We need a four-axis SCARA arm for small assembly cells, where people now put parts into trays, fixtures and small presses by hand. It has to reach 400 mm and carry 3 kg. It must press down with 150 N for up to a second per cycle. With the full load, stretched out, I want 300 mm sideways and back in half a second, every four seconds, two shifts a day. The data sheet has to say 720°/s at the shoulder, 780°/s at the elbow, 1.8 m/s lift and 3,000°/s roll. Travel should be at least 125° each way at the shoulder, 130° at the elbow, 180 mm of lift and a full turn of roll each way. It should repeat within 0.05 mm. It ships with a small suction tool for parts up to 30 g.

It runs from our existing cabinet: 200 V, 800 W of motors in total. Dry indoor use, IP20. Customers' tables have either four M5 holes on a 240 mm circle or four M6 holes on a 152 mm square, and the fixing must stay inside a 300 mm circle. A replacement arm has to land on the same spot. Everything together stays under 27 kg, so two people can carry it. If the power fails the load must stay up, and the operator must be able to free the lift by hand. If an axis overruns at full speed, it may cost spare parts but not the arm's main structure.

We'll build 1,500 a year, and the arm without its cabinet should cost us under 4,000 euros in parts and labour. We're a machine builder with a good metalworking shop. There's money for one large plastic mould, and fitters assemble by hand with a 30 kN bench press.

## Design

**What half a second asks of the shoulder**

Stretched out, 300 mm is 0.75 rad. The 3 kg give 0.48 kg m² at 400 mm. I estimate 0.78 for the arm and 0.26 for the motor's rotor seen through its gearing, so 1.52 in all. With 127 N m at the joint that turns at 84 rad/s², and each way takes 2 × √(0.75 / 84) = 0.19 s. Repeated every four seconds, the effective torque is 127 × √(0.38 / 4) = 39 N m. Meanwhile the elbow has to hold about 47 N m.

The 150 N push tilts the shoulder bearing with 60 N m. The lift moves about 4 kg: the load, its shaft and the tool.

**Lift only what must rise**

The lift could raise the whole arm on a column. Above the shoulder that is about 13.7 kg with the load, or 134 N, more than a 100 W motor could hold all day here. So the lift sits at the end of the outer link.

With the base straight on its plate, the suction cup would meet the arm's own table after 107 mm, 73 short of the 180 asked. So the base stands on a plinth 75 mm high.

Both links are 200 mm long. Folded to 145°, they bring the tool to 2 × 200 × cos 72.5° = 120 mm from the shoulder. Links of 225 and 175 mm would stop at 129 mm.

The elbow motor rides on the elbow. Its 1.05 kg at 200 mm add 0.04 kg m², under 3% of the total, which doesn't justify a belt from the base. The shoulder reducer enters the inner link from below and the elbow reducer from above, so the two overlap in height.

**Shoulder and elbow drives**

A planetary gearhead with 3 arcmin of backlash would let the tool wander 0.35 mm at 400 mm. Both joints therefore get 50:1 strain-wave units, whose crossed-roller bearings also carry the arm.

- Shoulder: 400 W, 1.27 N m × 50 × 0.75 = 47.6 N m, rated at 47 and 127 peak, on a size 25 unit.
- Elbow: 200 W, 24 N m rated and 56 peak, on a size 20 unit.

At 720°/s the shoulder motor turns at 6,000 rpm, more than a size 25 unit bears in grease. A 30:1 unit would run slower, but gives only 29 N m rated against the 39 needed. So the shoulder unit runs in oil, held in a well in the motor's adapter, with a lip seal on the shaft. The elbow motor turns at 6,500 rpm, which its smaller unit bears in grease.

**One shaft that lifts and rolls**

A 16 mm hollow ball screw spline with two turning nuts does both jobs. Lead 20 mm and belt wheels of 40 and 44 teeth put the lift motor at 5,940 rpm for 1.8 m/s. Its 0.32 N m becomes 99 N rated, 295 N peak. Pressing with 150 N for one second in four and holding 39 N for the rest averages 82 N.

Roll has an 8:1 planetary gearhead and a 44 to 64 tooth belt: 3.3 N m rated, with the motor at 5,820 rpm. A third strain-wave unit would be tighter, but the cost aim is against it. Here an angle error turns the part without moving the shaft's axis. The gearhead is a precision unit with backlash under 3 arcmin.

Both motors sit on slotted feet for belt tension. Rolling alone would screw the shaft up or down, so the lift motor follows the roll.

**When the power goes**

Only the lift needs a brake. Its 0.32 N m hold 110 N at the shaft, against 39 N of weight. That weight still tries to turn the roll motor with 11 N mm, so the gearhead is ordered with 20 to 30 N mm of drag. A button on top of the outer link releases the brake, from a 24 V supply in the cabinet that stays live after a stop.

Without mains that supply would be dead and the lift stuck. So each arm ships with a 24 V battery module of 1.2 Ah, with its charger, which is fixed beside the cabinet and wired into the release supply. The brake draws 5 W, or 0.21 A, so the battery lasts for hours, and a diode keeps it from feeding anything else.

**Overruns at full speed**

The stretched arm carries ½ × 1.52 × 12.6² = 120 J. The buffers touch at 143°, and the link would meet the cable gland at about 149°, which leaves 9 mm at the stop's 86 mm radius. Urethane can't take 120 J in that space. A block of soft aluminium, 14 × 18 × 8 mm, can: 120 MPa × 2,016 mm³ × ln(18/10) = 142 J for 8 mm of crush. The 120 J use up 7 mm of that, with a mean force of 17 kN and a peak of about 22 kN. A steel bolt pressed into the link strikes it, and a steel block behind the column backs it.

At the elbow a lug under the outer frame runs in a track in the inner link, with an acetal buffer at each end. The lift has a rubber pad at each end of its stroke, which a clamped collar meets, and snap rings back the collars.

**Making it**

The inner link fits in a block of 326 × 130 × 74 mm. Milled from solid, that is 8.5 kg of aluminium for a part of about 1.7 kg. At 1,500 a year, base, both links' structures and the upper nut's carrier are gravity die castings in A356, with draft on their walls and 1.5 mm of stock where they are milled.

The hood is the one moulded piece, in PC-ABS with 2.5 mm walls. In 2 mm steel sheet it would weigh over five times as much, out on the moving link. Cable box, covers and panels are 2 mm DC01, laser cut and bent where they need it. Adapters, nut pulleys and mounting plate are turned from 6061; in steel the plate alone would weigh 8 kg more and break the mass limit. The plinth is sawn from an extruded 6061 section with the foot's outline and hollow, and milled at both ends. It weighs 0.85 kg, where a solid block to mill it from would weigh 4.

**Wiring outside the joints**

Hollow joints would need larger reducers and motors set off to the side. Instead a 20 mm conduit arches from the cable box to the hood, with a spiral guard at each end. It holds thirteen leads and air tubes, filling 43% of its bore. No cable crosses a reducer.

**Assembly and service**

The plinth is set on the plate's two dowels and the base on the plinth's own two, and four long bolts clamp all three. The shoulder motor, adapter and reducer are built aside and lowered in as one. The stop bolt, which needs about 17 of the bench press's 30 kN at its tightest fit, is pressed into the bare inner link, which is then bolted on and the oil metered in. The outer link gets its drives and shaft on the bench and is lowered into the elbow. Cable box, panels and hood close the job.

Oil is drawn off through a hole in the column's rear with the arm in place. The encoder batteries come out with a side cover, and a second plug keeps the encoders fed during the change. Gauge pins set the zeros of shoulder and elbow.

**Check against the brief**

- Reach 400 mm: met. Payload 3 kg: met at the shaft's end, gripper included; the suction tool is only for small parts.
- 300 mm and back: 0.38 s by sum; to be tested with settling time. Two shifts a day: the shoulder motor bears it, with 39 N m of its rated 47; the life of reducers, belts and castings isn't shown and has to be calculated.
- Push of 150 N: within the 295 N peak for one second in four, not continuously. The 82 N average, of 99 rated, leaves out the lift's own strokes, which must be added before it counts as met.
- Speeds: met singly, the elbow's with nothing in hand, as its motor and reducer both end at 6,500 rpm. Full lift and full roll together can ask the lift motor for 6,490 rpm against its 6,000, so the controller then holds the lift to 1.65 m/s.
- Shoulder ±142°: met, 125° asked.
- Lift 180 mm: met. The joint has 200 mm, and over the arm's own table the suction cup touches down after 107 + 75 = 182 mm; the full stroke would need 18 mm more. What the plinth costs in stiffness is to be tested.
- Roll ±720°: met at the shaft, 360° asked; how the tool's air tubes bear the twisting is to be tested.
- Elbow ±145°: met with the shoulder ahead. With it 90° to either side, the tool reaches the cable box at about 130°, so nothing is to spare. Further round the folded link meets the gland, and near the shoulder's limit one side stops at about 110°. Missed there; the controller keeps out of that zone. Clearing it would take box and gland out of the link's sweep, so a question to the buyer: can the cells do without that corner?
- Repeat within 0.05 mm: to be tested.
- Suction tool: the 16 mm cup holds 12 N at 60 kPa. Both joints at top speed put about 5 N sideways on 30 g, which is close to slipping; to be tested. A thrown part can hurt someone, so the controller's entry for this tool caps both joints at 70% of top speed: 5 × 0.7² = 2.5 N. The arm ships with that entry selected. Braking the shoulder with its full 127 N m adds 0.03 × 0.4 × 127 / (1.52 − 0.48) = 1.5 N across that, and the elbow more, so the grip is also to be tested in a hard stop from the capped speed.
- 200 V, 800 W: met, 400 + 200 + 100 + 100 W. IP20: to be tested.
- Table: both patterns met, on a 260 mm plate. The plinth gives the rear M5 screw 111 mm of headroom under the cable box, enough for an ordinary key; without it there would be 36.
- Same spot after a swap: two dowels place the arm on the plinth, and two more the plinth on the plate; to be tested.
- Mass: met as drawn, 24.5 of the 27 kg allowed, with 1.0 kg for the plinth and its longer bolts; to be weighed.
- Load held without power: met at the shaft, 110 N against 39; a part on the suction cup stays only if the ejector's valve holds open without power, which has to be specified. Lift freed by hand: met after a stop, and in a mains failure from the battery module. The load sinks as the button is pressed; a warning to hold it must go there and isn't in the model yet.
- Overruns: to be tested. With the motor still pushing, the shoulder's buffer takes 120 + 127 × 7/86 = 130 J of its 142, on an estimated inertia. The elbow's must take 39 J in 3.6 mm, about 11 kN on 8 × 11 mm of acetal, which is near its yield. Whether that spares the castings, and what 22 kN × 86 mm = 1.9 kN m does to column and dowels, has to be worked out before release, and the buffers enlarged if need be. The shoulder's rotor still puts about 325 N m through a reducer with a 127 N m peak. The elbow's reducer is overloaded too, and a lift overrun upward puts about 7 kN on the ball nut, close to its static limit by estimate. After such a blow the buffer is replaced, the reducer checked and the joint zeroed again.
- Cost: not costed; quotes and fitting times must be set against the 4,000 euros, with the battery module, which the parts list still lacks. The castings, the single mould, the belt-driven roll and the outside conduit serve it.

The other price I accept is regular oil changes at the shoulder.

The model that follows still has the elbow's blocked corner, which waits for the buyer's answer.

design.py (build123d, millimetres) builds the pieces and their assembly, and ends with product, the parts list, where each made piece names the folder of its shop programs. Its other words: bodies: what moves as one, the first standing still; joins: how the copies of a body hold; joints: a tree, each at 0 in the pose drawn; flexible: thin and springy; stops: copies that meet at the end of a range; couples: gears, screws, belts and cables; cables: drawn only; order: each copy with the way it comes from, and how far; show: about six seconds of the product at work; stands: false if it is held, hung or bolted down; mounted: what a wall, door or bench holds; in_place: wound, tied or threaded where it sits; carries: the load of its use; yearly: how many are made in a year; spec: the ratings, loads, sizes and flows of such a product; drives: what moves each axis; tools: tool points with their payload; unit: two parts of one bought reducer or screw; tolerances: datums, sizes and fits that matter, by piece. Part 1 of 4:

FILE: design.py
"""Four-axis SCARA arm, 400 mm reach, 3 kg payload, on a round plate, with a suction tool."""

import functools
import math
from collections import namedtuple

from build123d import *


# Heights (_Z) are counted from a level PLINTH_H above the table. A link has its origin on its own axis and reaches out along +x.
INNER_LENGTH, OUTER_LENGTH = 200, 200
J1_POSE, J2_POSE = -90, -21  # from straight ahead, which is -y
J1_LIMIT, J2_LIMIT, J4_LIMIT, STROKE = 142, 145, 720, 200
OVERTURN, OVERTRAVEL = 1, 5  # from the controller's limits to the buffers, in degrees and mm
DRAFT, CORE_DRAFT, STOCK, CAST_R = 1.0, 2.0, 1.5, 3  # castings: outside, inside, on machined faces, in corners
LEAD_IN, PLAY, PILOT_FIT, SHEET, BEND_R = 0.5, 0.04, 0.02, 2, 2
PITCH = {3: 0.5, 4: 0.7, 5: 0.8, 6: 1.0, 8: 1.25, 10: 1.5}
TAP_DRILL = {3: 2.5, 4: 3.3, 5: 4.2, 6: 5.0, 8: 6.8, 10: 8.5}
CLEAR = {3: 3.4, 4: 4.5, 5: 5.5, 6: 6.6, 8: 9.0}
THREAD = dict(foot=20, column=12, bottom=7, box=10, motor=10.5, cap=6, block=12, buffer=7.5, tail=5, gear=10.2, adapter=8.5, carrier=10, ring=8, nut=10, brake=8, tension=9, stud=11, panel=10, pillar=8, cup=9, tool=6, earth=9)  # depths of blind threads
HEAD_D, KEY, COUNTERSINK_D = {3: 5.5, 4: 7, 5: 8.5, 6: 10, 8: 13, 10: 16}, {3: 2.5, 4: 3, 5: 4, 6: 5, 8: 6, 10: 8}, 6.72  # ISO 4762, ISO 10642 M3
CLINCH_HOLE, CLINCH_BODY, DOWEL_GRIP = {3: 4.2, 4: 5.4}, {3: (6.3, 1.5), 4: (7.9, 2)}, 0.02  # self-clinching nuts; what a pressed pin's hole is reamed under size
SLOT_TRAVEL = 1  # a pin that only clocks a piece stands in a slot, which points at the pilot or pin that centres it
LUG_T, LUG_REACH, LUG_H = 0.8, 7, 8  # angled ring terminals


def circle_of(count, d, start=0.0, x=0.0):
    """Points evenly spaced on a circle of diameter d about (x, 0)."""
    turns = [math.radians(start + 360 * k / count) for k in range(count)]
    return [(x + d / 2 * math.cos(a), d / 2 * math.sin(a)) for a in turns]


def corners_of(length, width, x=0.0, y=0.0):
    return [(x + i * length / 2, y + j * width / 2) for i, j in ((1, 1), (-1, 1), (-1, -1), (1, -1))]


def pair_of(x, y):
    return [(x, y), (x, -y)]


def polar(r, degrees, x=0.0):
    return circle_of(1, 2 * r, degrees, x)[0]


def slope(degrees):
    return math.tan(math.radians(degrees))


# Mounting plate and base
PLATE_D, PLATE_T = 260, 30
PLATE_RIM_HOLES, PLATE_BOLT_HOLES, PLATE_CBORE_DEPTH = circle_of(4, 240), corners_of(152, 152), 8
PLATE_RIM_CBORE, PLATE_BOLT_CBORE = 10, 11
PLINTH_H = 75  # stands between plate and foot, and gives the suction cup 182 mm of lift above the table
FOOT_W, FOOT_R, FOOT_EDGE_R, FOOT_TOP_Z, FOOT_SEAT_Z, FOOT_SEAT_R = 140, 4, 2, 46, 42, 9
FOOT_BOLTS = corners_of(120, 120)
FOOT_DOWELS, DOWEL_D, DOWEL_DEPTH = [(64, 48), (-64, 48)], 6, 8
DATUM_W, DATUM_H, DATUM_DEPTH, DATUM_R = 74, 4, 1.5, 6
COLUMN_D, COLUMN_TOP_Z, COLUMN_BLEND_R = 135, 210, 4
COLUMN_ROOM_R, COLUMN_ROOF_Z, COLUMN_BORE = (54, 48), 197, 82
BACK_W, BACK_Y, BACK_Z, BACK_TOP_Z = 96, 65, 62, 196  # the flat back that takes the cable box
BACK_WINDOW, BACK_WINDOW_Z, BOX_WINDOW, BOX_MID_Z, BASE_EARTH = (54, 66, 10), 121, (54, 84, 10), 130, (0, 164)
BACK_SCREWS = corners_of(72, 104, 0, BOX_MID_Z)  # as (x, z)
BOTTOM_W, BOTTOM_R, BOTTOM_RECESS = 128, 38, 5
BOTTOM_SCREWS = circle_of(4, 136, 45)

# Inner link
LINK_Z, SHOULDER_R, SHOULDER_TOP_Z, ELBOW_R, ELBOW_TOP_Z = 211, 65, 270, 61, 239
WAIST_R, LINK_EDGE_R = 180, 3
TUNNEL_W, TUNNEL_Z, SEAT_DEPTH, TROUGH = 70, (216, 231), 2, 6  # the cored hollow, the seats of the reducers and the troughs round them
FEED_RIB_W = 14  # runs down the hollow, so that the shoulder's riser feeds the stop bolt's boss and the elbow's abutment
LINK_RISE = [(130, ELBOW_TOP_Z), (88, 242), (40, 251)]  # the top, from the elbow toward the shoulder
MOUND = [(245, 65, 73), (SHOULDER_TOP_Z, 47, 44)]  # the shoulder's bevelled crown: z, reach, half width
SCOOP_ANGLE, SCOOP_R, SCOOP = 57, 6, [(44, 275), (46.5, 255), (80, 253)]  # hollows in the crown for the folded outer link: direction, root radius, section
ELBOW_BOSS_Z, ELBOW_BOSS_R = 196, (55, 46)
CAP_D, CAP_T, CAP_GAP = 83, 3, 0.8
CAP_SCREWS, CAP_JACK = circle_of(4, 72, 22.5), circle_of(1, 50, -22.5)

# End stops. Their buffers spring back at teaching speed; an overrun at full speed crushes one, which spares the castings, and it is replaced.
# J1: a stepped bolt, pressed into the link, upsets a buffer of soft aluminium. J2: a lug under the drum has 3.6 mm of acetal to take 39 J before the links meet.
BUFFER_T, STOP_BOLT_X, STOP_BOSS_D, STOP_SEAT_W = 12, 86, 40, 80
STOP_BOLT_D, STOP_BOLT_L, STOP_BOLT_GRIP, STOP_BOLT_LEAD, STOP_BOLT_VENT = 24, 25, 0.06, 1.5, 4  # its shank stands on the floor of a 24 H7 seat
STOP_NOSE_D, STOP_NOSE_H, STOP_NOSE_ROOT_R = 16, 10, 0.8
STOP_BLOCK_Z, STOP_BLOCK_Y, STOP_BLOCK_HEEL, STOP_BLOCK_ROOT_R, STOP_BLOCK_PITCH = COLUMN_TOP_Z - BUFFER_T / 2, 90, 34, 3, 11
STOP_BLOCK_SCREWS = [(STOP_BLOCK_PITCH * (k - 1.5), 0) for k in range(4)]  # class 12.9, tightened to 10 N m
SHOULDER_BUFFER_W, SHOULDER_BUFFER_L, SHOULDER_BUFFER_T, BUFFER_HOLLOW, BUFFER_BULGE = 14, 18, 8, 1.5, 3.5  # the hollow takes the bolt's nose; the block leaves room to bulge
BUFFER_TAIL_X, BUFFER_TAIL_T, BUFFER_SCREW_X, BUFFER_RISE = 22.5, 4, 26.5, (BUFFER_T - SHOULDER_BUFFER_T) / 2  # level with the block's top
SHOULDER_BUFFER_SCREWS = [(side * BUFFER_SCREW_X, BUFFER_RISE) for side in (1, -1)]  # as (x, z)
ELBOW_STOP_R, ELBOW_STOP_W, ELBOW_STOP_Z, ELBOW_STOP_ANGLE, ABUTMENT = 52, 10, 225, 169.5, (22, 44, 6)  # the lug's track round the elbow reducer
STOP_LUG_R, STOP_LUG_ANGLE, STOP_LUG_Z, STOP_LUG_BLANK = (47.5, 56), 15, ELBOW_STOP_Z + 1, (14, 34, 5)
ELBOW_BUFFER_SCREWS = [polar(ELBOW_STOP_R, side * ELBOW_STOP_ANGLE) for side in (1, -1)]

# Mastering. At zero a gauge pin lies in the notches of column and shoulder, and another passes up through the inner link into the stop lug.
# Then the quill's flat is set parallel to the foot's datum edge, and its end to a gauge block on the table.
ZERO_NOTCH_D, ZERO_NOTCH_H, ZERO_NOTCH_R, ZERO_NOTCH_ANGLE, ZERO_PIN_D, ZERO_PIN_DEPTH = 4, 8, 64, 135, 3, 6

# Outer frame and hood. A plan is: reach behind the elbow, half widths at elbow and nose, nose, its length, fullness at both ends.
Plan = namedtuple("Plan", "rear rear_w nose_w nose nose_len rear_n nose_n")
SEAM_PLAN, CROWN_PLAN = Plan(ELBOW_R, ELBOW_R, 53, 254, 44, 2, 3), Plan(45, 43, 41, 136, 32, 2.8, 2.6)
DRUM_Z, FRAME_Z, SEAM_Z, LIP_Z, FRAME_FLOOR_Z, DRUM_BLEND_R = 240, 256, 282, 286, 260.5, 5
FRAME_WALL, LIP_INSET, FRAME_EDGE_R = 6, 3.2, 4  # wall and lip
FRAME_EARTH = (-3, -46)
CONE_Z, CONE_R = 222, (33, 20)
HOOD_TOP_Z, HOOD_WALL, HOOD_DRAFT, HOOD_EDGE_R = 432, 2.5, 1.5, 3.5
ARCH_CENTRE_Z, ARCH_R = 181, 271  # the hood's front, seen from the side
SLOPE_X, SLOPE_ANGLE, TUMBLE_Z = 43, 26, 355  # where the back falls away; where the sides begin to lean in
CREASE_Z = [353, 353, 352, 351, 350, 348, 345, 342, 341, 353, 364, 362, 359, 356, 353, 352, 351, 351, 351, 351]  # from tail to nose
CREASE_LEDGE = [8, 8, 8, 8, 7.5, 7, 4.5, 2, 0.3, 0.3, 0.5, 2.5, 4.5, 7, 9.5, 11, 10, 6.5, 3.5, 2.5]
HOOD_WINDOW = [(115, 33.5), (-6, 33.5), (-29, 19.5), (-80, 19.5)]  # half of it, running out as the rear slot
WINDOW_Z, WINDOW_DRAFT = SEAM_Z - 2, 0.6
HOOD_INSIDE_R, CREASE_BLEND = 1.5, 0.8  # inside corners; how far a crease's round runs along each face, which gives that radius or more
SHUT_OFF = [(-57.6, WINDOW_Z), (-53.6, 352), (-46.5, 358), (-42.3, 384), (-41, 392)]  # in the rear slot the mould parts across the wall, 3 degrees or more off the pull, as (x, z)
SLOT_BEVEL, SLOT_BEVEL_W = 25, 4  # inside that line the slot's edges are bevelled, which gives the core its draft
QUILL_HOLE_D, WELL_Z, WELL_ROOT_R = 40, 375, 0.7  # the well that takes the upper collar
HOOD_FRONT_SCREWS, HOOD_REAR_SCREWS = pair_of(123, 17), pair_of(-85, 24)  # the rear ones are measured down the slope

# Servo motors, gearhead and strain-wave reducers, in the usual sizes of their frames
Motor = namedtuple("Motor", "flange corner_d flange_t pilot pilot_h circle m holes length encoder_d encoder_len shaft flat rotor_d")
BIG_MOTOR = Motor(60, 80, 7, 50, 3, 70, 5, 4, 72, 52, 26, 14, 1, 30)
LONG_MOTOR = BIG_MOTOR._replace(length=96)
SMALL_MOTOR = Motor(40, 54, 4, 30, 2.5, 46, 4, 2, 52, 36, 16, 8, 0.5, 19)
BIG_SHAFT, LIFT_SHAFT, ROLL_SHAFT, GEARHEAD_SHAFT, GEARHEAD_LENGTH = 30, 40, 19, 25, 32
GEARHEAD_D, GEARHEAD_KEY_W, GEARHEAD_KEY_L, GEARHEAD_KEY_R = 10, 3, 14, 6.2  # its shaft, with a DIN 6885 key
PLUG_OUT, PLUG_W, PLUG_SIDE = 8, 10, 7
Reducer = namedtuple("Reducer", "flange_d flange_t body_d height pilot back circle out_d out_circle out_m out_thread wave_d ring_in ring_out")
SHOULDER_GEAR = Reducer(107, 10, 86, 36, 67, 15, 96, 60, 42, 8, 12, 58, 74, 53)
ELBOW_GEAR = Reducer(93, 9, 72, 28, 56, 13, 82, 48, 32, 6, 9, 47, 62, 41)
GEAR_SCREWS, GEAR_RATIO, GEARHEAD_RATIO, CORD, GROOVE_DEPTH = 8, 50, 8, 1.5, 1.2
GEAR_DOWEL_D, GEAR_DOWEL_OUT, OUTPUT_DOWEL_ANGLE, OUTPUT_SLOT_DEPTH = 4, 5, 22.5, 5.5  # ISO 2338; one clocks each flange and each output
SEAL_D, SEAL_W, SHAFT_HOLE_D, SHAFT_THREAD, HUB_WEB, ADAPTER_RING = 24, 5, 18, 10, 2.5, 58

# Shoulder and elbow stacks
SHOULDER_MOTOR_Z, SHOULDER_GEAR_Z, SHOULDER_WEB_Z = 183, 215, 258.5
ELBOW_WEB_Z, ELBOW_ADAPTER_Z, ELBOW_MOTOR_Z, ELBOW_ADAPTER_D = 205.5, 254, 266, 80
ELBOW_ADAPTER_SCREWS, HEAD_BORE_D, HEAD_BORE_DEPTH = corners_of(68, 14), 8, 5
SHOULDER_SHAFT_END, ELBOW_SHAFT_END = SHOULDER_MOTOR_Z + BIG_SHAFT - SHOULDER_GEAR_Z, DRUM_Z + BIG_SHAFT - ELBOW_MOTOR_Z  # past each reducer's flange
SHOULDER_OUT_Z, ELBOW_OUT_Z = SHOULDER_GEAR_Z + SHOULDER_GEAR.height, DRUM_Z - ELBOW_GEAR.height
LINK_ENDS = [(SHOULDER_GEAR, 0, SHOULDER_OUT_Z, SHOULDER_WEB_Z, SHOULDER_TOP_Z, 1), (ELBOW_GEAR, INNER_LENGTH, ELBOW_OUT_Z, ELBOW_WEB_Z, ELBOW_BOSS_Z, -1)]

# The shoulder's oil goes in at a breather under the cap, and is drawn off at a plug in the adapter's well, through a hole in the rear of the column
OIL_PLUG_M, OIL_PLUG_L, OIL_WAY_D = 6, 6, 8
BREATHER_FLATS, BREATHER_H, BREATHER_BORE = 10, 6, 2
DRAIN_Z, DRAIN_ANGLE, DRAIN_PLUG_R = 201.5, 35, COLUMN_BORE / 2 - 0.5

# Ball screw spline
QUILL_D, QUILL_BORE, QUILL_Z, QUILL_TOP_Z, LEAD, HELIX_Z = 16, 11, 98, 511, 20, 215  # bore and start of the helix
QUILL_FLAT_Z, QUILL_FLAT_L, QUILL_FLAT_Y = 108, 12, 7  # clocks the tool; its lower step keeps a loose tool on
COLLAR_D, COLLAR_T, LOWER_COLLAR_Z, SLIT, CLAMP_X, CLAMP_SEAT_Y, CLAMP_BORE_D = 35, 10, 123, 1.5, 12.5, -7, 7.5
WIRE_D, WIRE_SEAT_D, WIRE_SEAT_DEPTH = 1.6, 17.8, 3.5  # a DIN 7993 A16 ring in a groove backs each collar, whose recess keeps it shut
WIRE_Z = (QUILL_TOP_Z - WIRE_SEAT_DEPTH + WIRE_D / 2, LOWER_COLLAR_Z + WIRE_SEAT_DEPTH - WIRE_D / 2)
PAD_D, PAD_BORE, PAD_T, PAD_RECESS = 30, 18, 10, 6  # 90 Shore A
PAD_ROOM_D, PAD_SEAT_DEPTH = 38, 0.5  # the lower pad bulges into this room, and a shallow seat centres it
RING_D, RING_H, RING_FLANGE_D, RING_FLANGE_T, RING_CIRCLE = 48, 21, 64, 6, 56
RING_SCREWS = circle_of(6, RING_CIRCLE, 30)
Nut = namedtuple("Nut", "d length circle")
SPLINE_NUT, SCREW_NUT, NUT_PROUD = Nut(36, 50, 30), Nut(32, 40, 25), 10
LOWER_PAD_Z = CONE_Z + PAD_RECESS - PAD_T
RISE = LOWER_PAD_Z - OVERTRAVEL - LOWER_COLLAR_Z - COLLAR_T  # what is left of the stroke, upward
UPPER_PAD_Z = QUILL_TOP_Z - COLLAR_T - (STROKE - RISE) - OVERTRAVEL - PAD_T
SPLINE_FACE_Z, SCREW_FACE_Z = 284, 342  # the nuts' upper faces, which take the pulleys
SPLINE_SEAT_Z, SCREW_SEAT_Z = (z - NUT_PROUD - RING_FLANGE_T for z in (SPLINE_FACE_Z, SCREW_FACE_Z))
BALL_RING_SCREWS, STOP_POSTS, STOP_PLATE_D, STOP_PLATE_T = circle_of(3, RING_CIRCLE), circle_of(3, RING_CIRCLE, 60), 66, 6
STOP_POST_H, STOP_POST_STUD = UPPER_PAD_Z - STOP_PLATE_T - SCREW_SEAT_Z - RING_FLANGE_T, 14
NUT_ROOM_R, NUT_ROOM_Z, RING_FLOOR_Z, NUT_THREAD = 19.5, 233, 252, 10
NUT_CORE_R, NUT_CORE_Z = (10, 16), 238  # the nut's room is cast small and milled out, so that a thick cone feeds the ring's seat

# Nut carrier
DECK_Z, DECK_R, DECK_BOSS_R, CARRIER_W, CARRIER_R, CARRIER_FOOT_T = 276, 41.5, 6, 82, 10, 6
CARRIER_SPIGOT_D, CARRIER_SPIGOT_H, CARRIER_SCREWS = 76, 3, corners_of(64, 64)
CARRIER_Z = DECK_Z - CARRIER_SPIGOT_H
BELL_R, BELL_ROOM_R, BELL_ROOF_Z = (40, 39), (35, 34), 311
CARRIER_WINDOW_X, CARRIER_WINDOW_Z = -5, (283, 312)

# Belt drives, S3M to ISO 13050
BELT_PITCH, BELT_BACK, PITCH_LINE, TOOTH_W, TOOTH_H, TOOTH_PLAY, TOOTH_R = 3, 1, 0.38, 1.95, 1.14, 0.03, 0.3
LIFT_TEETH, SCREW_TEETH, ROLL_TEETH, SPLINE_TEETH, LIFT_BELT_W, ROLL_BELT_W = 40, 44, 44, 64, 10, 15
LIFT_X, ROLL_X, LIFT_PLATE_Z, ROLL_PLATE_Z = 122, 62.5, 330, 305
FLANGE_RISE, FLANGE_T, PULLEY_GAP = 2.5, 1.5, 1
NUT_PULLEY_BORE, SCREW_PULLEY, SPLINE_PULLEY, SPLINE_POCKET_D = 18, (6, 10, 10), (3, 8, 20), 42  # over the nut, web, beyond the nut
TENSION_PLATE, TENSION_T, TENSION_SCREWS, TENSION_TRAVEL, TENSION_SLOT_W = (44, 86, 4), 4, corners_of(22, 72), 4, 5
KEYWAY_R = GEARHEAD_KEY_R + 0.2
PILOT_PLAY, CLIP_Y, CLIP_EYE_X = 0.3, 37, 5
PEDESTAL_D, RIB_W, RIB_DROP, PEDESTAL_TOPS = 10, 5, 4, [(38, 101, ROLL_PLATE_Z), (101, 144, LIFT_PLATE_Z)]
BRACKET_W, BRACKET_H, BRACKET_FLOOR, BRACKET_WINDOW = 62, 33, 6, (47, 22, 1.5)
BRAKE_D, BRAKE_H, BRAKE_EAR_T, BRAKE_SCREWS, BRAKE_HUB_D, BRAKE_HUB_H = 44, 20, 3, pair_of(0, 27), 19, 8
MOTOR_PLUG, MOTOR_PLUG_AT, MOTOR_PLUG_Z = (30, 10), (21, -7.5), 390  # long, across; its middle, from the pillar that it is clipped to
PILLAR_D, PILLAR_STUD, PILLARS = 8, 9, pair_of(92, 31.5)
PILLAR_H, RELIEF_D, RELIEF_W, TOMMY_D, TOMMY_H = HOOD_TOP_Z - HOOD_WALL - SHEET - ROLL_PLATE_Z, 3.8, 2, 3, 100

# Service panel
PANEL_Z, PANEL_HALF, PANEL_LEG_HALF, PANEL_FRONT_X = HOOD_TOP_Z - HOOD_WALL, 36, 19, 129
KNEE_X = SLOPE_X + HOOD_WALL * slope(SLOPE_ANGLE / 2)
PANEL_PATH = [(-32, LIP_Z), (-57, LIP_Z), (-55.5, 350), (-45.5, 359), *((x, PANEL_Z - (KNEE_X - x) * slope(SLOPE_ANGLE)) for x in (-44, 20))]
PANEL_FOOT, PANEL_FOOT_SCREWS = [(-50, 26), (-38, 42), (-27, 42), (-27, 31), (-32, 26)], pair_of(-33, 36)
PANEL_LUG, PANEL_LUG_R = (14.6, 13.5, 2.5), 50
SLOPE_PLANE = Plane((KNEE_X, 0, PANEL_Z), (1, 0, slope(SLOPE_ANGLE)), (-slope(SLOPE_ANGLE), 0, 1))
GLAND_AT, GLAND_THREAD, GLAND_LENGTH, GLAND_STUD, CONDUIT_D = (-57, 0), 32, 138, 10, 20
TUBE_UNIONS, PLUGGED_UNIONS, AIR_ELBOW, USER_SOCKET, BUTTON = pair_of(81, 24), pair_of(103, 22), (65, -24), (85, 0), (106, 0)
UNION_THREAD, UNION_H, UNION_STUD, TUBE_D, USER_THREAD, BUTTON_D, HOLE_PLAY = 10, 16, 10, 4, 16, 10, 0.5

# Cable box, connector panel and battery board
BOX_Z, BOX_REAR_Y, BOX_GLAND_Y, LID_FLANGE = 66, 152, 118, 18
LID_SCREW_Y, BEND_RELIEF, CORNER_GAP, GLAND_ROOM_D = 141, BEND_R + SHEET + 0.5, 0.3, 48
LID_SCREWS = [(LID_SCREW_Y, 90), (LID_SCREW_Y, 172)]  # as (y, z)
ROOF_SCREWS = [(30, LID_SCREW_Y), (-30, LID_SCREW_Y)]
LID_PLANE = Plane((0, BOX_REAR_Y, 0), (-1, 0, 0), (0, 1, 0))
POWER_AT, SIGNAL_AT, LID_UNIONS, LID_EARTH, SOCKET_STUD = (19, 112), (-21, 112), [(-18, 150), (0, 150), (18, 150)], (0, 84), 10  # as (-x, z)
Socket = namedtuple("Socket", "thread height pin_d pins")  # the two differ in shell and insert, so that neither takes the other's plug
POWER_SOCKET = Socket(32, 22, 2, [*circle_of(11, 22), *circle_of(5, 10)])
SIGNAL_SOCKET = Socket(25, 22, 1, [*circle_of(12, 17), *circle_of(6, 9), (0, 0)])
BATTERY_SIZE, BATTERY_EAR_H, BATTERY_SCREWS = (62, 54, 17), 7, circle_of(2, 72)
HATCH_Y, HATCH_SIZE, COVER_SIZE, COVER_SCREWS = 103.5, (86, 57, 4), (112, 65, 5), circle_of(2, 100)  # the long way is upright
HATCH_PLANE = Plane((-BACK_W / 2, HATCH_Y, BOX_MID_Z), (0, 0, 1), (1, 0, 0))
BOARD_SIZE, BOARD_T, BOARD_HOLES, BOARD_AT, STANDOFF_H, STANDOFF_D = (56, 60), 1.6, corners_of(47, 51), (102, BOX_MID_Z), 8, 4.2
BOARD_PLUGS = dict(controller=(0, 2), shoulder=(0, -10), arm=(0, 15), battery=(-12, -23), spare=(12, -23))

# Suction tool, its flat toward -y
TOOL_D, TOOL_Z, TOOL_H, TOOL_FLAT_Y, TOOL_EDGE = 45, 60, 60, -17, 1
TOOL_WINDOW_D, TOOL_WINDOW_H, TOOL_CLAMP_H, TOOL_HOLES = 16, 26, 54, [(-11, 44), (11, 44)]
TOOL_ROOM_D, TOOL_ROOM_H, TOOL_SLIT_X, TOOL_RELIEF_D, TOOL_RELIEF = 13, 20, 5.5, 12, (-11, 0)
CUP_D, CUP_Z, CUP_HOLDER_H, CUP_PORT_DROP, CUP_PORT_OUT = 16, 27, 19, 9, 13


def motor_holes(motor, start=45):
    return circle_of(motor.holes, motor.circle, start)


def gear_holes(gear):
    return circle_of(GEAR_SCREWS, gear.circle, 22.5)


def output_holes(gear, x=0.0):
    return circle_of(GEAR_SCREWS, gear.out_circle, 0, x)


def flange_dowel(gear, angle=-90):
    return [polar(gear.circle / 2, angle)]


def output_dowel(gear, x=0.0, way=1):
    return [polar(gear.out_circle / 2 - 2 * GEAR_DOWEL_D, way * OUTPUT_DOWEL_ANGLE, x)]


def drain_plane(z=0.0, turn=0.0):
    """Counts outward along the shoulder's drain, in a piece that stands at that height and is turned so far."""
    return Plane((0, 0, DRAIN_Z - z), (0, 0, 1), (*polar(1, DRAIN_ANGLE - turn), 0))


def moved(points, x):
    return [(px + x, py) for px, py in points]


def cap_holes(x, way):
    return [(x + u, way * v) for u, v in CAP_SCREWS]


def pulley_r(teeth):
    return teeth * BELT_PITCH / (2 * math.pi) - PITCH_LINE


def pulley_h(belt_w):
    return belt_w + 1 + 2 * FLANGE_T


# ---------------------------------------------------------------- features, used inside a BuildPart

REAR = Plane.XZ  # sketches on it are (x, z), and it counts toward -y


def disc(d, z0, z1, at=((0, 0),), mode=Mode.ADD, plane=Plane.XY):
    with BuildSketch(plane.offset(z0)) as sketch:
        with Locations(*at):
            Circle(d / 2)
    extrude(sketch.sketch, z1 - z0, dir=plane.z_dir, mode=mode)


def bore(d, z0, z1, at=((0, 0),), plane=Plane.XY):
    disc(d, z0, z1, at, Mode.SUBTRACT, plane)


def pad(length, width, r, z0, z1, at=((0, 0),), mode=Mode.ADD, plane=Plane.XY, taper=0.0):
    """A rectangle with corners of radius r, from z0 to z1; with taper it narrows toward z1."""
    for spot in at:
        ends = []
        for z, less in ((z0, 0), (z1, abs(z1 - z0) * slope(taper))):
            with BuildSketch(plane.offset(z)) as sketch:
                with Locations(spot):
                    RectangleRounded(length - 2 * less, width - 2 * less, r - less) if r else Rectangle(length, width)
            ends.append(sketch.sketch)
        loft(ends, ruled=True, mode=mode) if taper else extrude(ends[0], z1 - z0, dir=plane.z_dir, mode=mode)


def pocket(length, width, r, z0, z1, at=((0, 0),), plane=Plane.XY):
    pad(length, width, r, z0, z1, at, Mode.SUBTRACT, plane)


def hexagon(flats, z0, z1, mode=Mode.ADD):
    with BuildSketch(Plane.XY.offset(z0)) as sketch:
        RegularPolygon(flats / 2, 6, major_radius=False)
    extrude(sketch.sketch, z1 - z0, dir=(0, 0, 1), mode=mode)


def turned(profile, at=((0, 0),), mode=Mode.ADD, rounded=0.0):
    """Revolves the outline [(r, z), ...] about an upright axis; rounded is a radius for all but its first and last corner."""
    for x, y in at:
        with BuildSketch(Plane((x, y, 0), (1, 0, 0), (0, -1, 0))) as sketch:
            with BuildLine():
                Polyline(*profile, close=True)
            make_face()
            if rounded:
                fillet([sketch.vertices().sort_by_distance((*p, 0))[0] for p in profile[1:-1]], rounded)
        revolve(sketch.sketch, Axis((x, y, 0), (0, 0, 1)), mode=mode)


def cone(r0, z0, r1, z1, at=((0, 0),), mode=Mode.ADD):
    turned([(0, z0), (r0, z0), (r1, z1), (0, z1)], at, mode)


def seat(d, mouth, floor, at=((0, 0),)):
    """A bore with a lead-in at its mouth."""
    inward = math.copysign(LEAD_IN, floor - mouth)
    turned([(0, mouth), (d / 2 + LEAD_IN, mouth), (d / 2, mouth + inward), (d / 2, floor), (0, floor)], at, Mode.SUBTRACT)


def tapped(m, mouth, end, at=((0, 0),), plane=Plane.XY):
    """Blind threads, drilled three pitches deeper."""
    bore(m, mouth, end, at, plane)
    bore(TAP_DRILL[m], mouth, end + math.copysign(3 * PITCH[m], end - mouth), at, plane)


def reamed(d, mouth, end, at):
    """Blind reamed holes, drilled a little deeper."""
    bore(d, mouth, end, at)
    bore(round(d - 0.2, 1), mouth, end + math.copysign(0.6, end - mouth), at)


def dowel_slot(d, mouth, end, at, angle):
    """Close on a pin of diameter d, and free along the angle."""
    with BuildSketch(Plane.XY.offset(mouth)) as sketch:
        with Locations(*at):
            SlotCenterToCenter(SLOT_TRAVEL, d + PLAY, rotation=angle)
    extrude(sketch.sketch, end - mouth, dir=(0, 0, 1), mode=Mode.SUBTRACT)


def plate(points, z0, z1, plane=Plane.XY):
    with BuildSketch(plane.offset(z0)) as sketch:
        with BuildLine():
            Polyline(*points, close=True)
        make_face()
    extrude(sketch.sketch, z1 - z0, dir=plane.z_dir)


def sector(radii, start, end, z0, z1, mode=Mode.ADD):
    """Part of a ring about the z axis, between two angles."""
    with BuildSketch(Plane((0, 0, 0), (*polar(1, start), 0), (*polar(1, start - 90), 0))) as sketch:
        with Locations((sum(radii) / 2, (z0 + z1) / 2)):
            Rectangle(radii[1] - radii[0], z1 - z0)
    revolve(sketch.sketch, Axis.Z, end - start, mode=mode)


def zero_notch(angle, z0):
    with BuildSketch(Plane.XY.offset(z0)) as sketch:
        with Locations(polar(ZERO_NOTCH_R + ZERO_NOTCH_D / 2, angle)):
            SlotCenterToCenter(ZERO_NOTCH_D, ZERO_NOTCH_D, rotation=angle)
    extrude(sketch.sketch, ZERO_NOTCH_H, dir=(0, 0, 1), mode=Mode.SUBTRACT)


def bent(path, plane, start, end):
    """A strip of sheet whose outer face follows the path, which runs clockwise; from start to end across the plane."""
    points = [Vector(*p) for p in path]
    sides = [Vector((b - a).Y, -(b - a).X).normalized() for a, b in zip(points, points[1:])]
    inner = [p + (m + n) * (SHEET / (1 + m.dot(n))) for p, m, n in zip(points, [sides[0], *sides], [*sides, sides[-1]])]
    with BuildSketch(plane.offset(start)) as sketch:
        with BuildLine():
            Polyline(*inner, *reversed(points), close=True)
        make_face()
        for outside, inside, m, n in zip(points[1:], inner[1:], sides, sides[1:]):
            for corner, r in zip((outside, inside) if m.cross(n).Z < 0 else (inside, outside), (BEND_R + SHEET, BEND_R)):
                fillet(sketch.vertices().sort_by_distance(corner)[0], r)
    extrude(sketch.sketch, end - start, dir=plane.z_dir)


def edges_at(shape, z):
    return [e for e in shape.edges() if all(abs(e.position_at(t).Z - z) < 0.01 for t in (0, 0.3, 0.6, 1))]


def outline_at(shape, z):
    """The outer edge of the largest level face at that height."""
    return max((f for f in shape.faces().filter_by(Plane.XY) if abs(f.center().Z - z) < 0.01), key=lambda f: f.area).outer_wire()


def mirrored(half):
    return [*half, *((x, -y) for x, y in reversed(half))]


# ---------------------------------------------------------------- outer forms

def plan_points(plan, inset=0.0):
    """Twenty points along one side of the outer link, from tail to nose."""
    neck, rear_w, nose_w = plan.nose - plan.nose_len, plan.rear_w - inset, plan.nose_w - inset

    def quarter(degrees, n):
        c, s = abs(math.cos(math.radians(degrees))), math.sin(math.radians(degrees))
        return c / (c ** n + s ** n) ** (1 / n), s / (c ** n + s ** n) ** (1 / n)

    tail = [(-(plan.rear - inset) * c, rear_w * s) for c, s in (quarter(a, plan.rear_n) for a in range(0, 91, 18))]
    side = [(neck * k / 8, rear_w + (nose_w - rear_w) * k / 8) for k in range(1, 8)]
    nose = [(neck + (plan.nose_len - inset) * c, nose_w * s) for c, s in (quarter(a, plan.nose_n) for a in range(90, -1, -15))]
    return tail + side + nose


def level(plan, z, inset=0.0):
    return [Vector(x, y, z) for x, y in plan_points(plan, inset)]


def inward(points, k):
    """The level direction into the outline at its k-th point."""
    if k in (0, len(points) - 1):
        return Vector(-1 if k else 1, 0, 0)
    before, after = (Vector(v.X, v.Y, 0) for v in (points[k] - points[k - 1], points[k + 1] - points[k]))
    along = before / before.length ** 2 + after / after.length ** 2
    return Vector(along.Y, -along.X, 0).normalized()


def hoop(points):
    """The closed, symmetric outline through the points of one side."""
    seam, steps = level(SEAM_PLAN, 0), [0.0]
    for a, b in zip(seam, seam[1:]):
        steps.append(steps[-1] + (b - a).length)
    ends = (points[1].Y / steps[1], -points[-2].Y / (steps[-1] - steps[-2]))
    return Wire([Edge.make_spline([Vector(p.X, side * p.Y, p.Z) for p in points], [Vector(0, side * e, 0) for e in ends], parameters=steps, scale=False) for side in (1, -1)])


def slab(z0, inset0, z1, inset1):
    return Solid.make_loft([hoop(level(SEAM_PLAN, z0, inset0)), hoop(level(SEAM_PLAN, z1, inset1))], True)


def blend(before, corner, after):
    """Three rows of points on the round that takes the place of a row of corners."""
    start, end = ([c + (p - c).normalized() * CREASE_BLEND for p, c in zip(row, corner)] for row in (before, after))
    return [start, [(a + c * 2 + b) / 4 for a, c, b in zip(start, corner, end)], end]


@functools.cache
def hood_form(wall=0.0):
    """The hood as a solid: skirt, creases, arched dome, flat top and sloping back. With wall, the room inside it."""
    seam, crown, lean = level(SEAM_PLAN, SEAM_Z), level(CROWN_PLAN, HOOD_TOP_Z + 1), slope(HOOD_DRAFT)
    crease = [p + inward(seam, k) * (z - SEAM_Z) * lean + Vector(0, 0, z - SEAM_Z) for k, (p, z) in enumerate(zip(seam, CREASE_Z))]
    ledge = [p + inward(seam, k) * w + Vector(0, 0, 2 + w / 2) for k, (p, w) in enumerate(zip(crease, CREASE_LEDGE))]

    def dome_point(k, z):
        a, b = ledge[k], crown[k]
        arch = [math.sqrt(ARCH_R ** 2 - (h - ARCH_CENTRE_Z) ** 2) for h in (a.Z, z, b.Z)]
        side = [h * lean + max(h - TUMBLE_Z, 0) ** 2 / 600 for h in (a.Z, z, b.Z)]
        fx, fy = ((v[1] - v[0]) / (v[2] - v[0]) for v in (arch, side))
        return Vector(a.X + (b.X - a.X) * fx, a.Y + (b.Y - a.Y) * fy, z)

    dome = [[dome_point(k, p.Z + (crown[k].Z - p.Z) * i / 6) for k, p in enumerate(ledge)] for i in range(7)]
    if wall:
        drop = Vector(0, 0, wall / 2)
        dome = [[p + inward(row, k) * wall * math.hypot(1, (dome_point(k, p.Z + 0.5) - dome_point(k, p.Z - 0.5)).dot(inward(row, k))) for k, p in enumerate(row)] for row in dome]
        dome[0] = [p + (dome_point(k, p.Z - drop.Z) - ledge[k]) for k, p in enumerate(dome[0])]
        crease = [p + inward(seam, k) * wall - drop for k, p in enumerate(crease)]
        seam = level(SEAM_PLAN, SEAM_Z - 1, wall)
        root = blend(seam, crease, dome[0])
        bands = [[seam, root[0]], root, [root[2], dome[0]], dome]
    else:
        root = blend(crease, *dome[:2])
        bands = [[seam, crease], [crease, root[0]], root, [root[2], *dome[1:]]]
    skins = [Shell.make_loft([hoop(row) for row in rows], len(rows) == 2) for rows in bands]
    whole = Solid(Shell([Face(hoop(seam)), *(f for skin in skins for f in skin.faces()), Face(hoop(dome[-1]))])).fix()
    top, knee = HOOD_TOP_Z - wall, SLOPE_X + wall * slope(SLOPE_ANGLE / 2)
    with BuildPart() as form:
        add(whole)
        with BuildSketch(Plane.XZ) as above:
            Polygon((knee - 120, top - 120 * slope(SLOPE_ANGLE)), (knee, top), (OUTER_LENGTH, top), (OUTER_LENGTH, top + 20), (knee - 120, top + 20), align=None)
            fillet(above.vertices().sort_by_distance((knee, top, 0))[0], BEND_R + SHEET + HOOD_WALL - wall)
        extrude(amount=ELBOW_R + 10, both=True, mode=Mode.SUBTRACT)
        roof = [f for f in form.faces() if f.geom_type in (GeomType.PLANE, GeomType.CYLINDER) and f.center().Z > TUMBLE_Z]
        fillet([e for f in roof for e in f.edges() if e.geom_type != GeomType.LINE], HOOD_INSIDE_R if wall else HOOD_EDGE_R)
    return form.part


def link_plan(z, inset=0.0):
    """The inner link from above: two drums, and a waist of two arcs that touch both."""
    a, b = SHOULDER_R + WAIST_R, ELBOW_R + WAIST_R
    x = (a * a - b * b + INNER_LENGTH ** 2) / (2 * INNER_LENGTH)
    centre, elbow = Vector(x, math.sqrt(a * a - x * x)), Vector(INNER_LENGTH, 0)
    p, q, waist = centre * ((SHOULDER_R - inset) / a), elbow + (centre - elbow) * ((ELBOW_R - inset) / b), centre.Y - WAIST_R - inset
    with BuildSketch(Plane.XY.offset(z)) as plan:
        with BuildLine():
            ThreePointArc(p, (inset - SHOULDER_R, 0), (p.X, -p.Y))
            ThreePointArc((p.X, -p.Y), (x, -waist), (q.X, -q.Y))
            ThreePointArc((q.X, -q.Y), (INNER_LENGTH + ELBOW_R - inset, 0), q)
            ThreePointArc(q, (x, waist), p)
        make_face()
    return plan.sketch


@functools.cache
def link_form():
    """The inner link as a solid."""
    with BuildPart() as relief:
        with BuildSketch(Plane.XZ):
            with BuildLine():
                Spline(*LINK_RISE, (0, LINK_RISE[-1][1] + 1), tangents=[(-1, 0), (-1, 0)])
                Polyline((0, LINK_RISE[-1][1] + 1), (-80, LINK_RISE[-1][1] + 1), (-80, LINK_Z - 5), (280, LINK_Z - 5), (280, ELBOW_TOP_Z), LINK_RISE[0])
            make_face()
        extrude(amount=90, both=True)
        for z, reach, half in MOUND:
            with BuildSketch(Plane.XY.offset(z)):
                with BuildLine():
                    Spline((-80, half), (-20, half), (reach * 0.7, half * 0.7), (reach, 0), (reach * 0.7, -half * 0.7), (-20, -half), (-80, -half), tangents=[(1, 0), (-1, 0)])
                    Line((-80, -half), (-80, half))
                make_face()
        loft(ruled=True)
        fillet(max(edges_at(relief, SHOULDER_TOP_Z), key=lambda e: e.length), LINK_EDGE_R + 1)
        fillet([e for e in relief.edges() if e.geom_type == GeomType.BSPLINE and 246 < e.center().Z < 254 and abs(e.center().Y) < 80], 10)
    with BuildPart() as form:
        rise = SHOULDER_TOP_Z + 1 - LINK_Z
        loft([link_plan(LINK_Z), link_plan(LINK_Z + rise, rise * slope(DRAFT))], ruled=True)
        add(relief.part, mode=Mode.INTERSECT)
        walls = [f for f in form.faces() if abs(f.normal_at().Z) < 0.05]
        fillet([e for f in walls for e in f.edges() if min(v.Z for v in e.vertices()) > LINK_Z + 1], LINK_EDGE_R)
        for side in (1, -1):
            with BuildSketch(Plane((0, 0, 0), (*polar(1, side * SCOOP_ANGLE), 0), (*polar(1, side * SCOOP_ANGLE - 90), 0))) as scoop:
                Polygon(*SCOOP, (SCOOP[2][0], SCOOP[0][1]), align=None)
                fillet(scoop.vertices().sort_by_distance((*SCOOP[1], 0))[0], SCOOP_R)
            extrude(amount=SHOULDER_R, both=True, mode=Mode.SUBTRACT)
        hollows = [f for f in form.faces() if f.geom_type in (GeomType.PLANE, GeomType.CYLINDER) and SCOOP[2][1] < f.center().Z < SHOULDER_TOP_Z - 1 and f.center().X > 0]
        fillet([e for f in hollows for e in f.edges() if e.geom_type != GeomType.LINE], LINK_EDGE_R)
        cone(ELBOW_BOSS_R[0], LINK_Z, ELBOW_BOSS_R[1], ELBOW_BOSS_Z, [(INNER_LENGTH, 0)])
        fillet([*edges_at(form, ELBOW_BOSS_Z), *(e for e in edges_at(form, LINK_Z) if e.is_closed)], LINK_EDGE_R)
    return form.part


@functools.cache
def frame_form():
    """The outer frame as a solid, with stock under the drum and round the stop lug."""
    inset, sunk = (SEAM_Z - FRAME_Z) * slope(HOOD_DRAFT), FRAME_Z + 0.2
    with BuildPart() as drum:  # its blend with the underside runs out into the flanks
        cone(ELBOW_R + DRUM_BLEND_R, sunk, ELBOW_R + 4 * DRUM_BLEND_R, FRAME_Z + FRAME_EDGE_R + 1)
        cone(ELBOW_R - 1.4, DRUM_Z - STOCK, ELBOW_R - 1.05, sunk)
        fillet(min(edges_at(drum, sunk), key=lambda e: e.length), DRUM_BLEND_R)
        add(slab(2 * FRAME_Z - SEAM_Z, 2 * inset + 0.1, SEAM_Z, 0.1), mode=Mode.INTERSECT)
    with BuildPart() as form:
        add(slab(FRAME_Z, inset, SEAM_Z, 0))
        fillet(edges_at(form, FRAME_Z), FRAME_EDGE_R)
        add(drum.part)
        pad(*STOP_LUG_BLANK, DRUM_Z, STOP_LUG_Z - STOCK, [(ELBOW_STOP_R - 1, 0)], taper=CORE_DRAFT)
        cone(CONE_R[0], FRAME_Z, CONE_R[1], CONE_Z, [(OUTER_LENGTH, 0)])
        fillet(edges_at(form, CONE_Z), LINK_EDGE_R)
        add(slab(SEAM_Z, LIP_INSET, LIP_Z, LIP_INSET + 0.2))
    return form.part


@functools.cache
def base_form():
    """Foot, column, flat back and the stop block's seat as a solid, with stock under the foot, on top and behind."""
    bottom, top = PLATE_T - STOCK, COLUMN_TOP_Z + STOCK
    with BuildPart() as form:
        disc(2 * FOOT_W, bottom, FOOT_TOP_Z)
        cone(COLUMN_D / 2, FOOT_TOP_Z, COLUMN_D / 2 - (top - FOOT_TOP_Z) * slope(DRAFT), top)
        fillet(min(edges_at(form, FOOT_TOP_Z), key=lambda e: e.length), COLUMN_BLEND_R)
        pad(FOOT_W, FOOT_W, FOOT_R, bottom, top, mode=Mode.INTERSECT, taper=DRAFT)
        flanks = [f for f in form.faces() if bottom + 1 < f.center().Z < FOOT_TOP_Z - 1]
        fillet([e for f in flanks for e in f.edges() if e.center().Z > FOOT_TOP_Z - 1], FOOT_EDGE_R)
        for width, z in ((BACK_W, BACK_TOP_Z), (STOP_SEAT_W, top)):
            pad(width, 60, 8, FOOT_TOP_Z - FOOT_EDGE_R, z, [(0, FOOT_W / 2 - 31)], taper=DRAFT)
        pad(30, 30, FOOT_SEAT_R, FOOT_TOP_Z + 1, FOOT_SEAT_Z, corners_of(FOOT_W - 8, FOOT_W - 8), Mode.SUBTRACT, taper=5)
    return form.part


# ---------------------------------------------------------------- base

def make_mounting_plate():
    with BuildPart() as part:
        disc(PLATE_D, 0, PLATE_T)
        chamfer(part.edges().filter_by(GeomType.CIRCLE), LEAD_IN)
        for m, head_d, at in ((5, PLATE_RIM_CBORE, PLATE_RIM_HOLES), (6, PLATE_BOLT_CBORE, PLATE_BOLT_HOLES)):
            seat(CLEAR[m], 0, PLATE_T, at)
            seat(head_d, PLATE_T, PLATE_T - PLATE_CBORE_DEPTH, at)
        tapped(8, PLATE_T, PLATE_T - THREAD["foot"], FOOT_BOLTS)
        reamed(DOWEL_D - DOWEL_GRIP, PLATE_T, PLATE_T - DOWEL_DEPTH, FOOT_DOWELS)
    return part.part


def make_plinth():
    """Sawn from an extruded section with the foot's outline and hollow, and milled at both ends."""
    with BuildPart() as part:
        pad(FOOT_W, FOOT_W, FOOT_R, 0, PLINTH_H)
        pocket(BOTTOM_W, BOTTOM_W, BOTTOM_R, 0, PLINTH_H)
        bore(CLEAR[8], 0, PLINTH_H, FOOT_BOLTS)
        reamed(DOWEL_D, 0, DOWEL_DEPTH + 1, FOOT_DOWELS[:1])
        dowel_slot(DOWEL_D, 0, DOWEL_DEPTH + 1, FOOT_DOWELS[1:], 0)
        reamed(DOWEL_D - DOWEL_GRIP, PLINTH_H, PLINTH_H - DOWEL_DEPTH, FOOT_DOWELS)
    return part.part


@functools.cache
def base_room():
    """What the die's core leaves hollow."""
    with BuildPart() as room:
        cone(COLUMN_ROOM_R[0], PLATE_T - STOCK, COLUMN_ROOM_R[1], COLUMN_ROOF_Z)
        fillet(edges_at(room, COLUMN_ROOF_Z), 4)
    return room.part


@functools.cache
def faced_base():
    """The casting with its foot, top and back milled."""
    with BuildPart() as faced:
        add(base_form())
        add(base_room(), mode=Mode.SUBTRACT)
        split(bisect_by=Plane.XY.offset(PLATE_T))
        split(bisect_by=Plane.XY.offset(COLUMN_TOP_Z), keep=Keep.BOTTOM)
        pocket(FOOT_W, 20, 0, BACK_Z, COLUMN_TOP_Z, [(0, BACK_Y + 10)])
    return faced.part

def make_base():
    with BuildPart() as part:
        add(faced_base())
        for z in (PLATE_T, COLUMN_TOP_Z):
            chamfer(outline_at(part.part, z).edges(), LEAD_IN)
        pocket(BOTTOM_W, BOTTOM_W, BOTTOM_R, PLATE_T, PLATE_T + BOTTOM_RECESS)
        pocket(DATUM_W, 20, DATUM_R, PLATE_T, PLATE_T + DATUM_H, [(0, DATUM_DEPTH - FOOT_W / 2 - 10)])  # datum edge
        tapped(4, PLATE_T + BOTTOM_RECESS, PLATE_T + BOTTOM_RECESS + THREAD["bottom"], BOTTOM_SCREWS)
        bore(CLEAR[8], PLATE_T, FOOT_TOP_Z, FOOT_BOLTS)
        reamed(DOWEL_D, PLATE_T, PLATE_T + DOWEL_DEPTH + 1, FOOT_DOWELS[:1])
        dowel_slot(DOWEL_D, PLATE_T, PLATE_T + DOWEL_DEPTH + 1, FOOT_DOWELS[1:], 0)
        seat(COLUMN_BORE, COLUMN_TOP_Z, COLUMN_ROOF_Z - 1)
        tapped(5, COLUMN_TOP_Z, COLUMN_TOP_Z - THREAD["column"], gear_holes(SHOULDER_GEAR))
        pocket(*BACK_WINDOW, -BACK_Y, -38, [(0, BACK_WINDOW_Z)], REAR)
        tapped(4, -BACK_Y, THREAD["box"] - BACK_Y, BACK_SCREWS, REAR)
        tapped(4, -BACK_Y, THREAD["earth"] - BACK_Y, [BASE_EARTH], REAR)
        tapped(6, -BACK_Y, THREAD["block"] - BACK_Y, [(x, STOP_BLOCK_Z) for x, _ in STOP_BLOCK_SCREWS], REAR)
        dowel_slot(GEAR_DOWEL_D, COLUMN_TOP_Z, COLUMN_TOP_Z - GEAR_DOWEL_OUT - 1, flange_dowel(SHOULDER_GEAR), 90)
        zero_notch(ZERO_NOTCH_ANGLE, COLUMN_TOP_Z - ZERO_NOTCH_H)
        bore(CLEAR[OIL_PLUG_M], 0, COLUMN_D / 2, plane=drain_plane())  # way to the drain plug
    return part.part


def stop_spot(outward, ahead):
    """A place measured from the stop bolt's axis as its nose touches the buffer: away from J1, and along its way."""
    angle = J1_LIMIT + OVERTURN - 90
    spot = Vector(polar(STOP_BOLT_X + outward, angle)) + Vector(polar(ahead, angle + 90))
    return spot.X, spot.Y


def stop_anvil(inward, rear=STOP_BLOCK_Y):
    """The stop block's face behind the buffer, square to the stop bolt's way: from so far inside that way out to the block's rear."""
    x, y = stop_spot(-inward, STOP_NOSE_D / 2 + SHOULDER_BUFFER_L)
    return [(x, y), (x + (rear - y) / slope(J1_LIMIT + OVERTURN - 90), rear)]


def stop_block_blank(stock=0):
    """Without its holes, and with so much stock on its seat and rear."""
    root, tip = stop_anvil(SHOULDER_BUFFER_W / 2 + BUFFER_BULGE, STOP_BLOCK_Y + stock)
    half = [(STOP_BLOCK_HEEL, BACK_Y - stock), (STOP_BLOCK_HEEL, BACK_Y + 2), root, tip]
    with BuildPart() as blank:
        plate([*half, *((-x, y) for x, y in reversed(half))], -BUFFER_T / 2, BUFFER_T / 2)
        fillet([blank.edges().filter_by(Axis.Z).sort_by_distance((side * root[0], root[1], 0))[0] for side in (1, -1)], STOP_BLOCK_ROOT_R)
    return blank.part


def make_stop_block():
    """Cut from plate that is sold quenched and tempered, 30 HRC."""
    with BuildPart() as part:
        add(stop_block_blank())
        bore(CLEAR[6], -STOP_BLOCK_Y, -BACK_Y, STOP_BLOCK_SCREWS, REAR)
        tapped(3, -STOP_BLOCK_Y, THREAD["tail"] - STOP_BLOCK_Y, SHOULDER_BUFFER_SCREWS, REAR)
    return part.part


def shoulder_buffer_blank():
    (back, tip), rear = stop_anvil(SHOULDER_BUFFER_W / 2), STOP_BLOCK_Y + BUFFER_TAIL_T
    face = [stop_spot(side * SHOULDER_BUFFER_W / 2, STOP_NOSE_D / 2 - BUFFER_HOLLOW) for side in (-1, 1)]
    with BuildPart() as blank:
        plate([(tip[0], rear), (BUFFER_TAIL_X, rear), (BUFFER_TAIL_X, STOP_BLOCK_Y), tip, back, *face], -SHOULDER_BUFFER_T / 2, SHOULDER_BUFFER_T / 2)
        bore(STOP_NOSE_D, -SHOULDER_BUFFER_T / 2, SHOULDER_BUFFER_T / 2, [stop_spot(0, 0)])
    return blank.part


def make_shoulder_buffer():
    with BuildPart() as part:
        add(shoulder_buffer_blank())
        bore(CLEAR[3], -STOP_BLOCK_Y - BUFFER_TAIL_T, -STOP_BLOCK_Y, [(BUFFER_SCREW_X, 0)], REAR)
    return part.part


def make_bottom_plate():
    with BuildPart() as part:
        pad(BOTTOM_W - 1, BOTTOM_W - 1, BOTTOM_R - 0.5, 0, SHEET)
        bore(CLEAR[4], 0, SHEET, BOTTOM_SCREWS)
    return part.part


def make_cable_box():
    half, front = BACK_W / 2, BACK_Y + BEND_RELIEF
    depth, middle = BOX_REAR_Y - front, (BOX_REAR_Y + front) / 2
    with BuildPart() as part:
        bent([(BOX_REAR_Y, BOX_Z), (BACK_Y, BOX_Z), (BACK_Y, BACK_TOP_Z), (BOX_REAR_Y, BACK_TOP_Z)], Plane.YZ, BEND_RELIEF - half, half - BEND_RELIEF)
        bent([(half, BOX_REAR_Y), (half, BACK_Y), (-half, BACK_Y), (-half, BOX_REAR_Y)], Plane.XY, BOX_Z + BEND_RELIEF, BACK_TOP_Z - BEND_RELIEF)
        for z in (BOX_Z, BACK_TOP_Z - SHEET):  # past the bends, roof and floor lap over the sides and close the corners
            pad(BACK_W, depth, 0, z, z + SHEET, [(0, middle)])
        for x in (-half, half - SHEET):
            pad(depth, BACK_TOP_Z - BOX_Z - 2 * (SHEET + CORNER_GAP), 0, x, x + SHEET, [(middle, (BACK_TOP_Z + BOX_Z) / 2)], plane=Plane.YZ)
        bore(CLEAR[4], BACK_TOP_Z - SHEET, BACK_TOP_Z, ROOF_SCREWS)
        pocket(*BOX_WINDOW, -BACK_Y, -BACK_Y - SHEET, [(0, BOX_MID_Z)], REAR)
        bore(CLEAR[4], -BACK_Y, -BACK_Y - SHEET, BACK_SCREWS, REAR)
        bore(GLAND_THREAD + HOLE_PLAY, BACK_TOP_Z - SHEET, BACK_TOP_Z, [(0, BOX_GLAND_Y)])
        bore(CLEAR[4], -half, half, LID_SCREWS, Plane.YZ)
        bore(STANDOFF_D, half - SHEET, half, [(BOARD_AT[0] + u, BOARD_AT[1] + v) for u, v in BOARD_HOLES], Plane.YZ)
        pocket(*HATCH_SIZE, 0, SHEET, plane=HATCH_PLANE)
        bore(CLINCH_HOLE[4], 0, SHEET, COVER_SCREWS, HATCH_PLANE)
    return part.part


def make_battery_cover():
    with BuildPart() as part:
        pad(*COVER_SIZE, 0, SHEET)
        bore(CLEAR[4], 0, SHEET, COVER_SCREWS)
        bore(CLEAR[3], 0, SHEET, BATTERY_SCREWS)
    return part.part


def make_connector_panel():
    """Its top flange carries the box's roof on both sides of the gland."""
    half, front, top = BACK_W / 2 - SHEET, BOX_REAR_Y - LID_FLANGE, BACK_TOP_Z - SHEET
    with BuildPart() as part:
        bent([(-half, front), (-half, BOX_REAR_Y), (half, BOX_REAR_Y), (half, front)], Plane.XY, BOX_Z + SHEET + 0.5, top - BEND_RELIEF)
        bent([(front, top), (BOX_REAR_Y, top), (BOX_REAR_Y, BOX_MID_Z)], Plane.YZ, BEND_RELIEF - half, half - BEND_RELIEF)
        bore(GLAND_ROOM_D, top - SHEET, top, [(0, BOX_GLAND_Y)])
        bore(CLINCH_HOLE[4], top - SHEET, top, ROOF_SCREWS)
        for d, at in ((POWER_SOCKET.thread + HOLE_PLAY, [POWER_AT]), (SIGNAL_SOCKET.thread + HOLE_PLAY, [SIGNAL_AT]), (UNION_THREAD + HOLE_PLAY, LID_UNIONS), (4, [LID_EARTH])):
            bore(d, -SHEET, 0, at, LID_PLANE)
        bore(CLINCH_HOLE[4], -half, half, LID_SCREWS, Plane.YZ)
    return part.part


def make_battery_board():
    with BuildPart() as part:
        pad(*BOARD_SIZE, 0, 0, BOARD_T)
        bore(3.2, 0, BOARD_T, BOARD_HOLES)
    return part.part


def motor_seat_profile():
    """The inside of an adapter, from the shaft's hole out to the motor's face at z = 0: seal seat and 50 H7 pilot."""
    c, pilot, seal = LEAD_IN, BIG_MOTOR.pilot / 2, SEAL_D / 2
    step = BIG_MOTOR.pilot_h + 0.5
    return [(SHAFT_HOLE_D / 2, step + SEAL_W), (seal, step + SEAL_W), (seal, step + c), (seal + c, step), (pilot, step), (pilot, c), (pilot + c, 0)]


def shoulder_adapter_profile():
    c, top, shoulder = LEAD_IN, SHOULDER_GEAR_Z - SHOULDER_MOTOR_Z, COLUMN_TOP_Z - SHOULDER_MOTOR_Z
    spigot, rim, pilot, floor = (COLUMN_BORE - PILOT_FIT) / 2, SHOULDER_GEAR.flange_d / 2, SHOULDER_GEAR.pilot / 2, top - SHOULDER_GEAR.back - 1
    return [*motor_seat_profile(), (spigot - c, 0), (spigot, c), (spigot, shoulder), (rim, shoulder), (rim, top - c), (rim - c, top),
            (pilot + c, top), (pilot, top - c), (pilot, floor), (SHAFT_HOLE_D / 2, floor)]


def make_shoulder_adapter():
    with BuildPart() as part:
        turned(shoulder_adapter_profile())
        tapped(BIG_MOTOR.m, 0, THREAD["motor"], motor_holes(BIG_MOTOR))
        bore(CLEAR[5], 0, SHOULDER_GEAR_Z - SHOULDER_MOTOR_Z, gear_holes(SHOULDER_GEAR))
        dowel_slot(GEAR_DOWEL_D, 0, SHOULDER_GEAR_Z - SHOULDER_MOTOR_Z, flange_dowel(SHOULDER_GEAR, 180), 0)
        bore(OIL_PLUG_M, SHOULDER_GEAR.pilot / 2 - 2 * PITCH[OIL_PLUG_M], COLUMN_BORE / 2, plane=drain_plane(SHOULDER_MOTOR_Z, 90))
    return part.part


# ---------------------------------------------------------------- inner link

@functools.cache
def link_core():
    """The sand core: both reducer pockets, a hollow on each side of the rib between them, and a print at each end."""
    a, b, print_h = SHOULDER_GEAR, ELBOW_GEAR, 20
    heads_a = SHOULDER_GEAR_Z + a.flange_t + 8
    floor_a, floor_b = SHOULDER_OUT_Z - SEAT_DEPTH, ELBOW_OUT_Z + SEAT_DEPTH
    with BuildPart() as core:
        for side in (1, -1):
            pad((TUNNEL_W - FEED_RIB_W) / 2, TUNNEL_Z[1] - TUNNEL_Z[0], 5, 0, INNER_LENGTH, [(side * (TUNNEL_W + FEED_RIB_W) / 4, sum(TUNNEL_Z) / 2)], plane=Plane.YZ)
        bore(STOP_BOSS_D, LINK_Z, ELBOW_TOP_Z, [(STOP_BOLT_X, 0)])
        fillet([e for f in core.faces().filter_by(GeomType.CYLINDER) if f.radius == STOP_BOSS_D / 2 for e in f.edges()], CAST_R)
        pocket(*ABUTMENT, LINK_Z, ELBOW_TOP_Z, [(INNER_LENGTH - ELBOW_STOP_R, 0)])
        turned([(0, LINK_Z - print_h), (a.flange_d / 2 + 2, LINK_Z - print_h), (a.flange_d / 2 + 3.5, LINK_Z), (a.flange_d / 2 + 3, heads_a - 3), (a.flange_d / 2, heads_a),
                (a.body_d / 2 + 8, heads_a + 4), (a.body_d / 2 + 4, floor_a), (a.out_d / 2 + 9, floor_a + TROUGH + 1), (a.out_d / 2 + 4, floor_a), (0, floor_a)], rounded=CAST_R)
        turned([(0, ELBOW_TOP_Z + print_h), (b.flange_d / 2 + 1, ELBOW_TOP_Z + print_h), (b.flange_d / 2 + 2.5, ELBOW_TOP_Z - 1), (b.flange_d / 2 + 2, floor_b + 1),
                (b.body_d / 2 + 7, floor_b - TROUGH + 1), (b.out_d / 2 + 8, floor_b - TROUGH + 1), (b.out_d / 2 + 4, floor_b), (0, floor_b)], [(INNER_LENGTH, 0)], rounded=CAST_R)
    return core.part
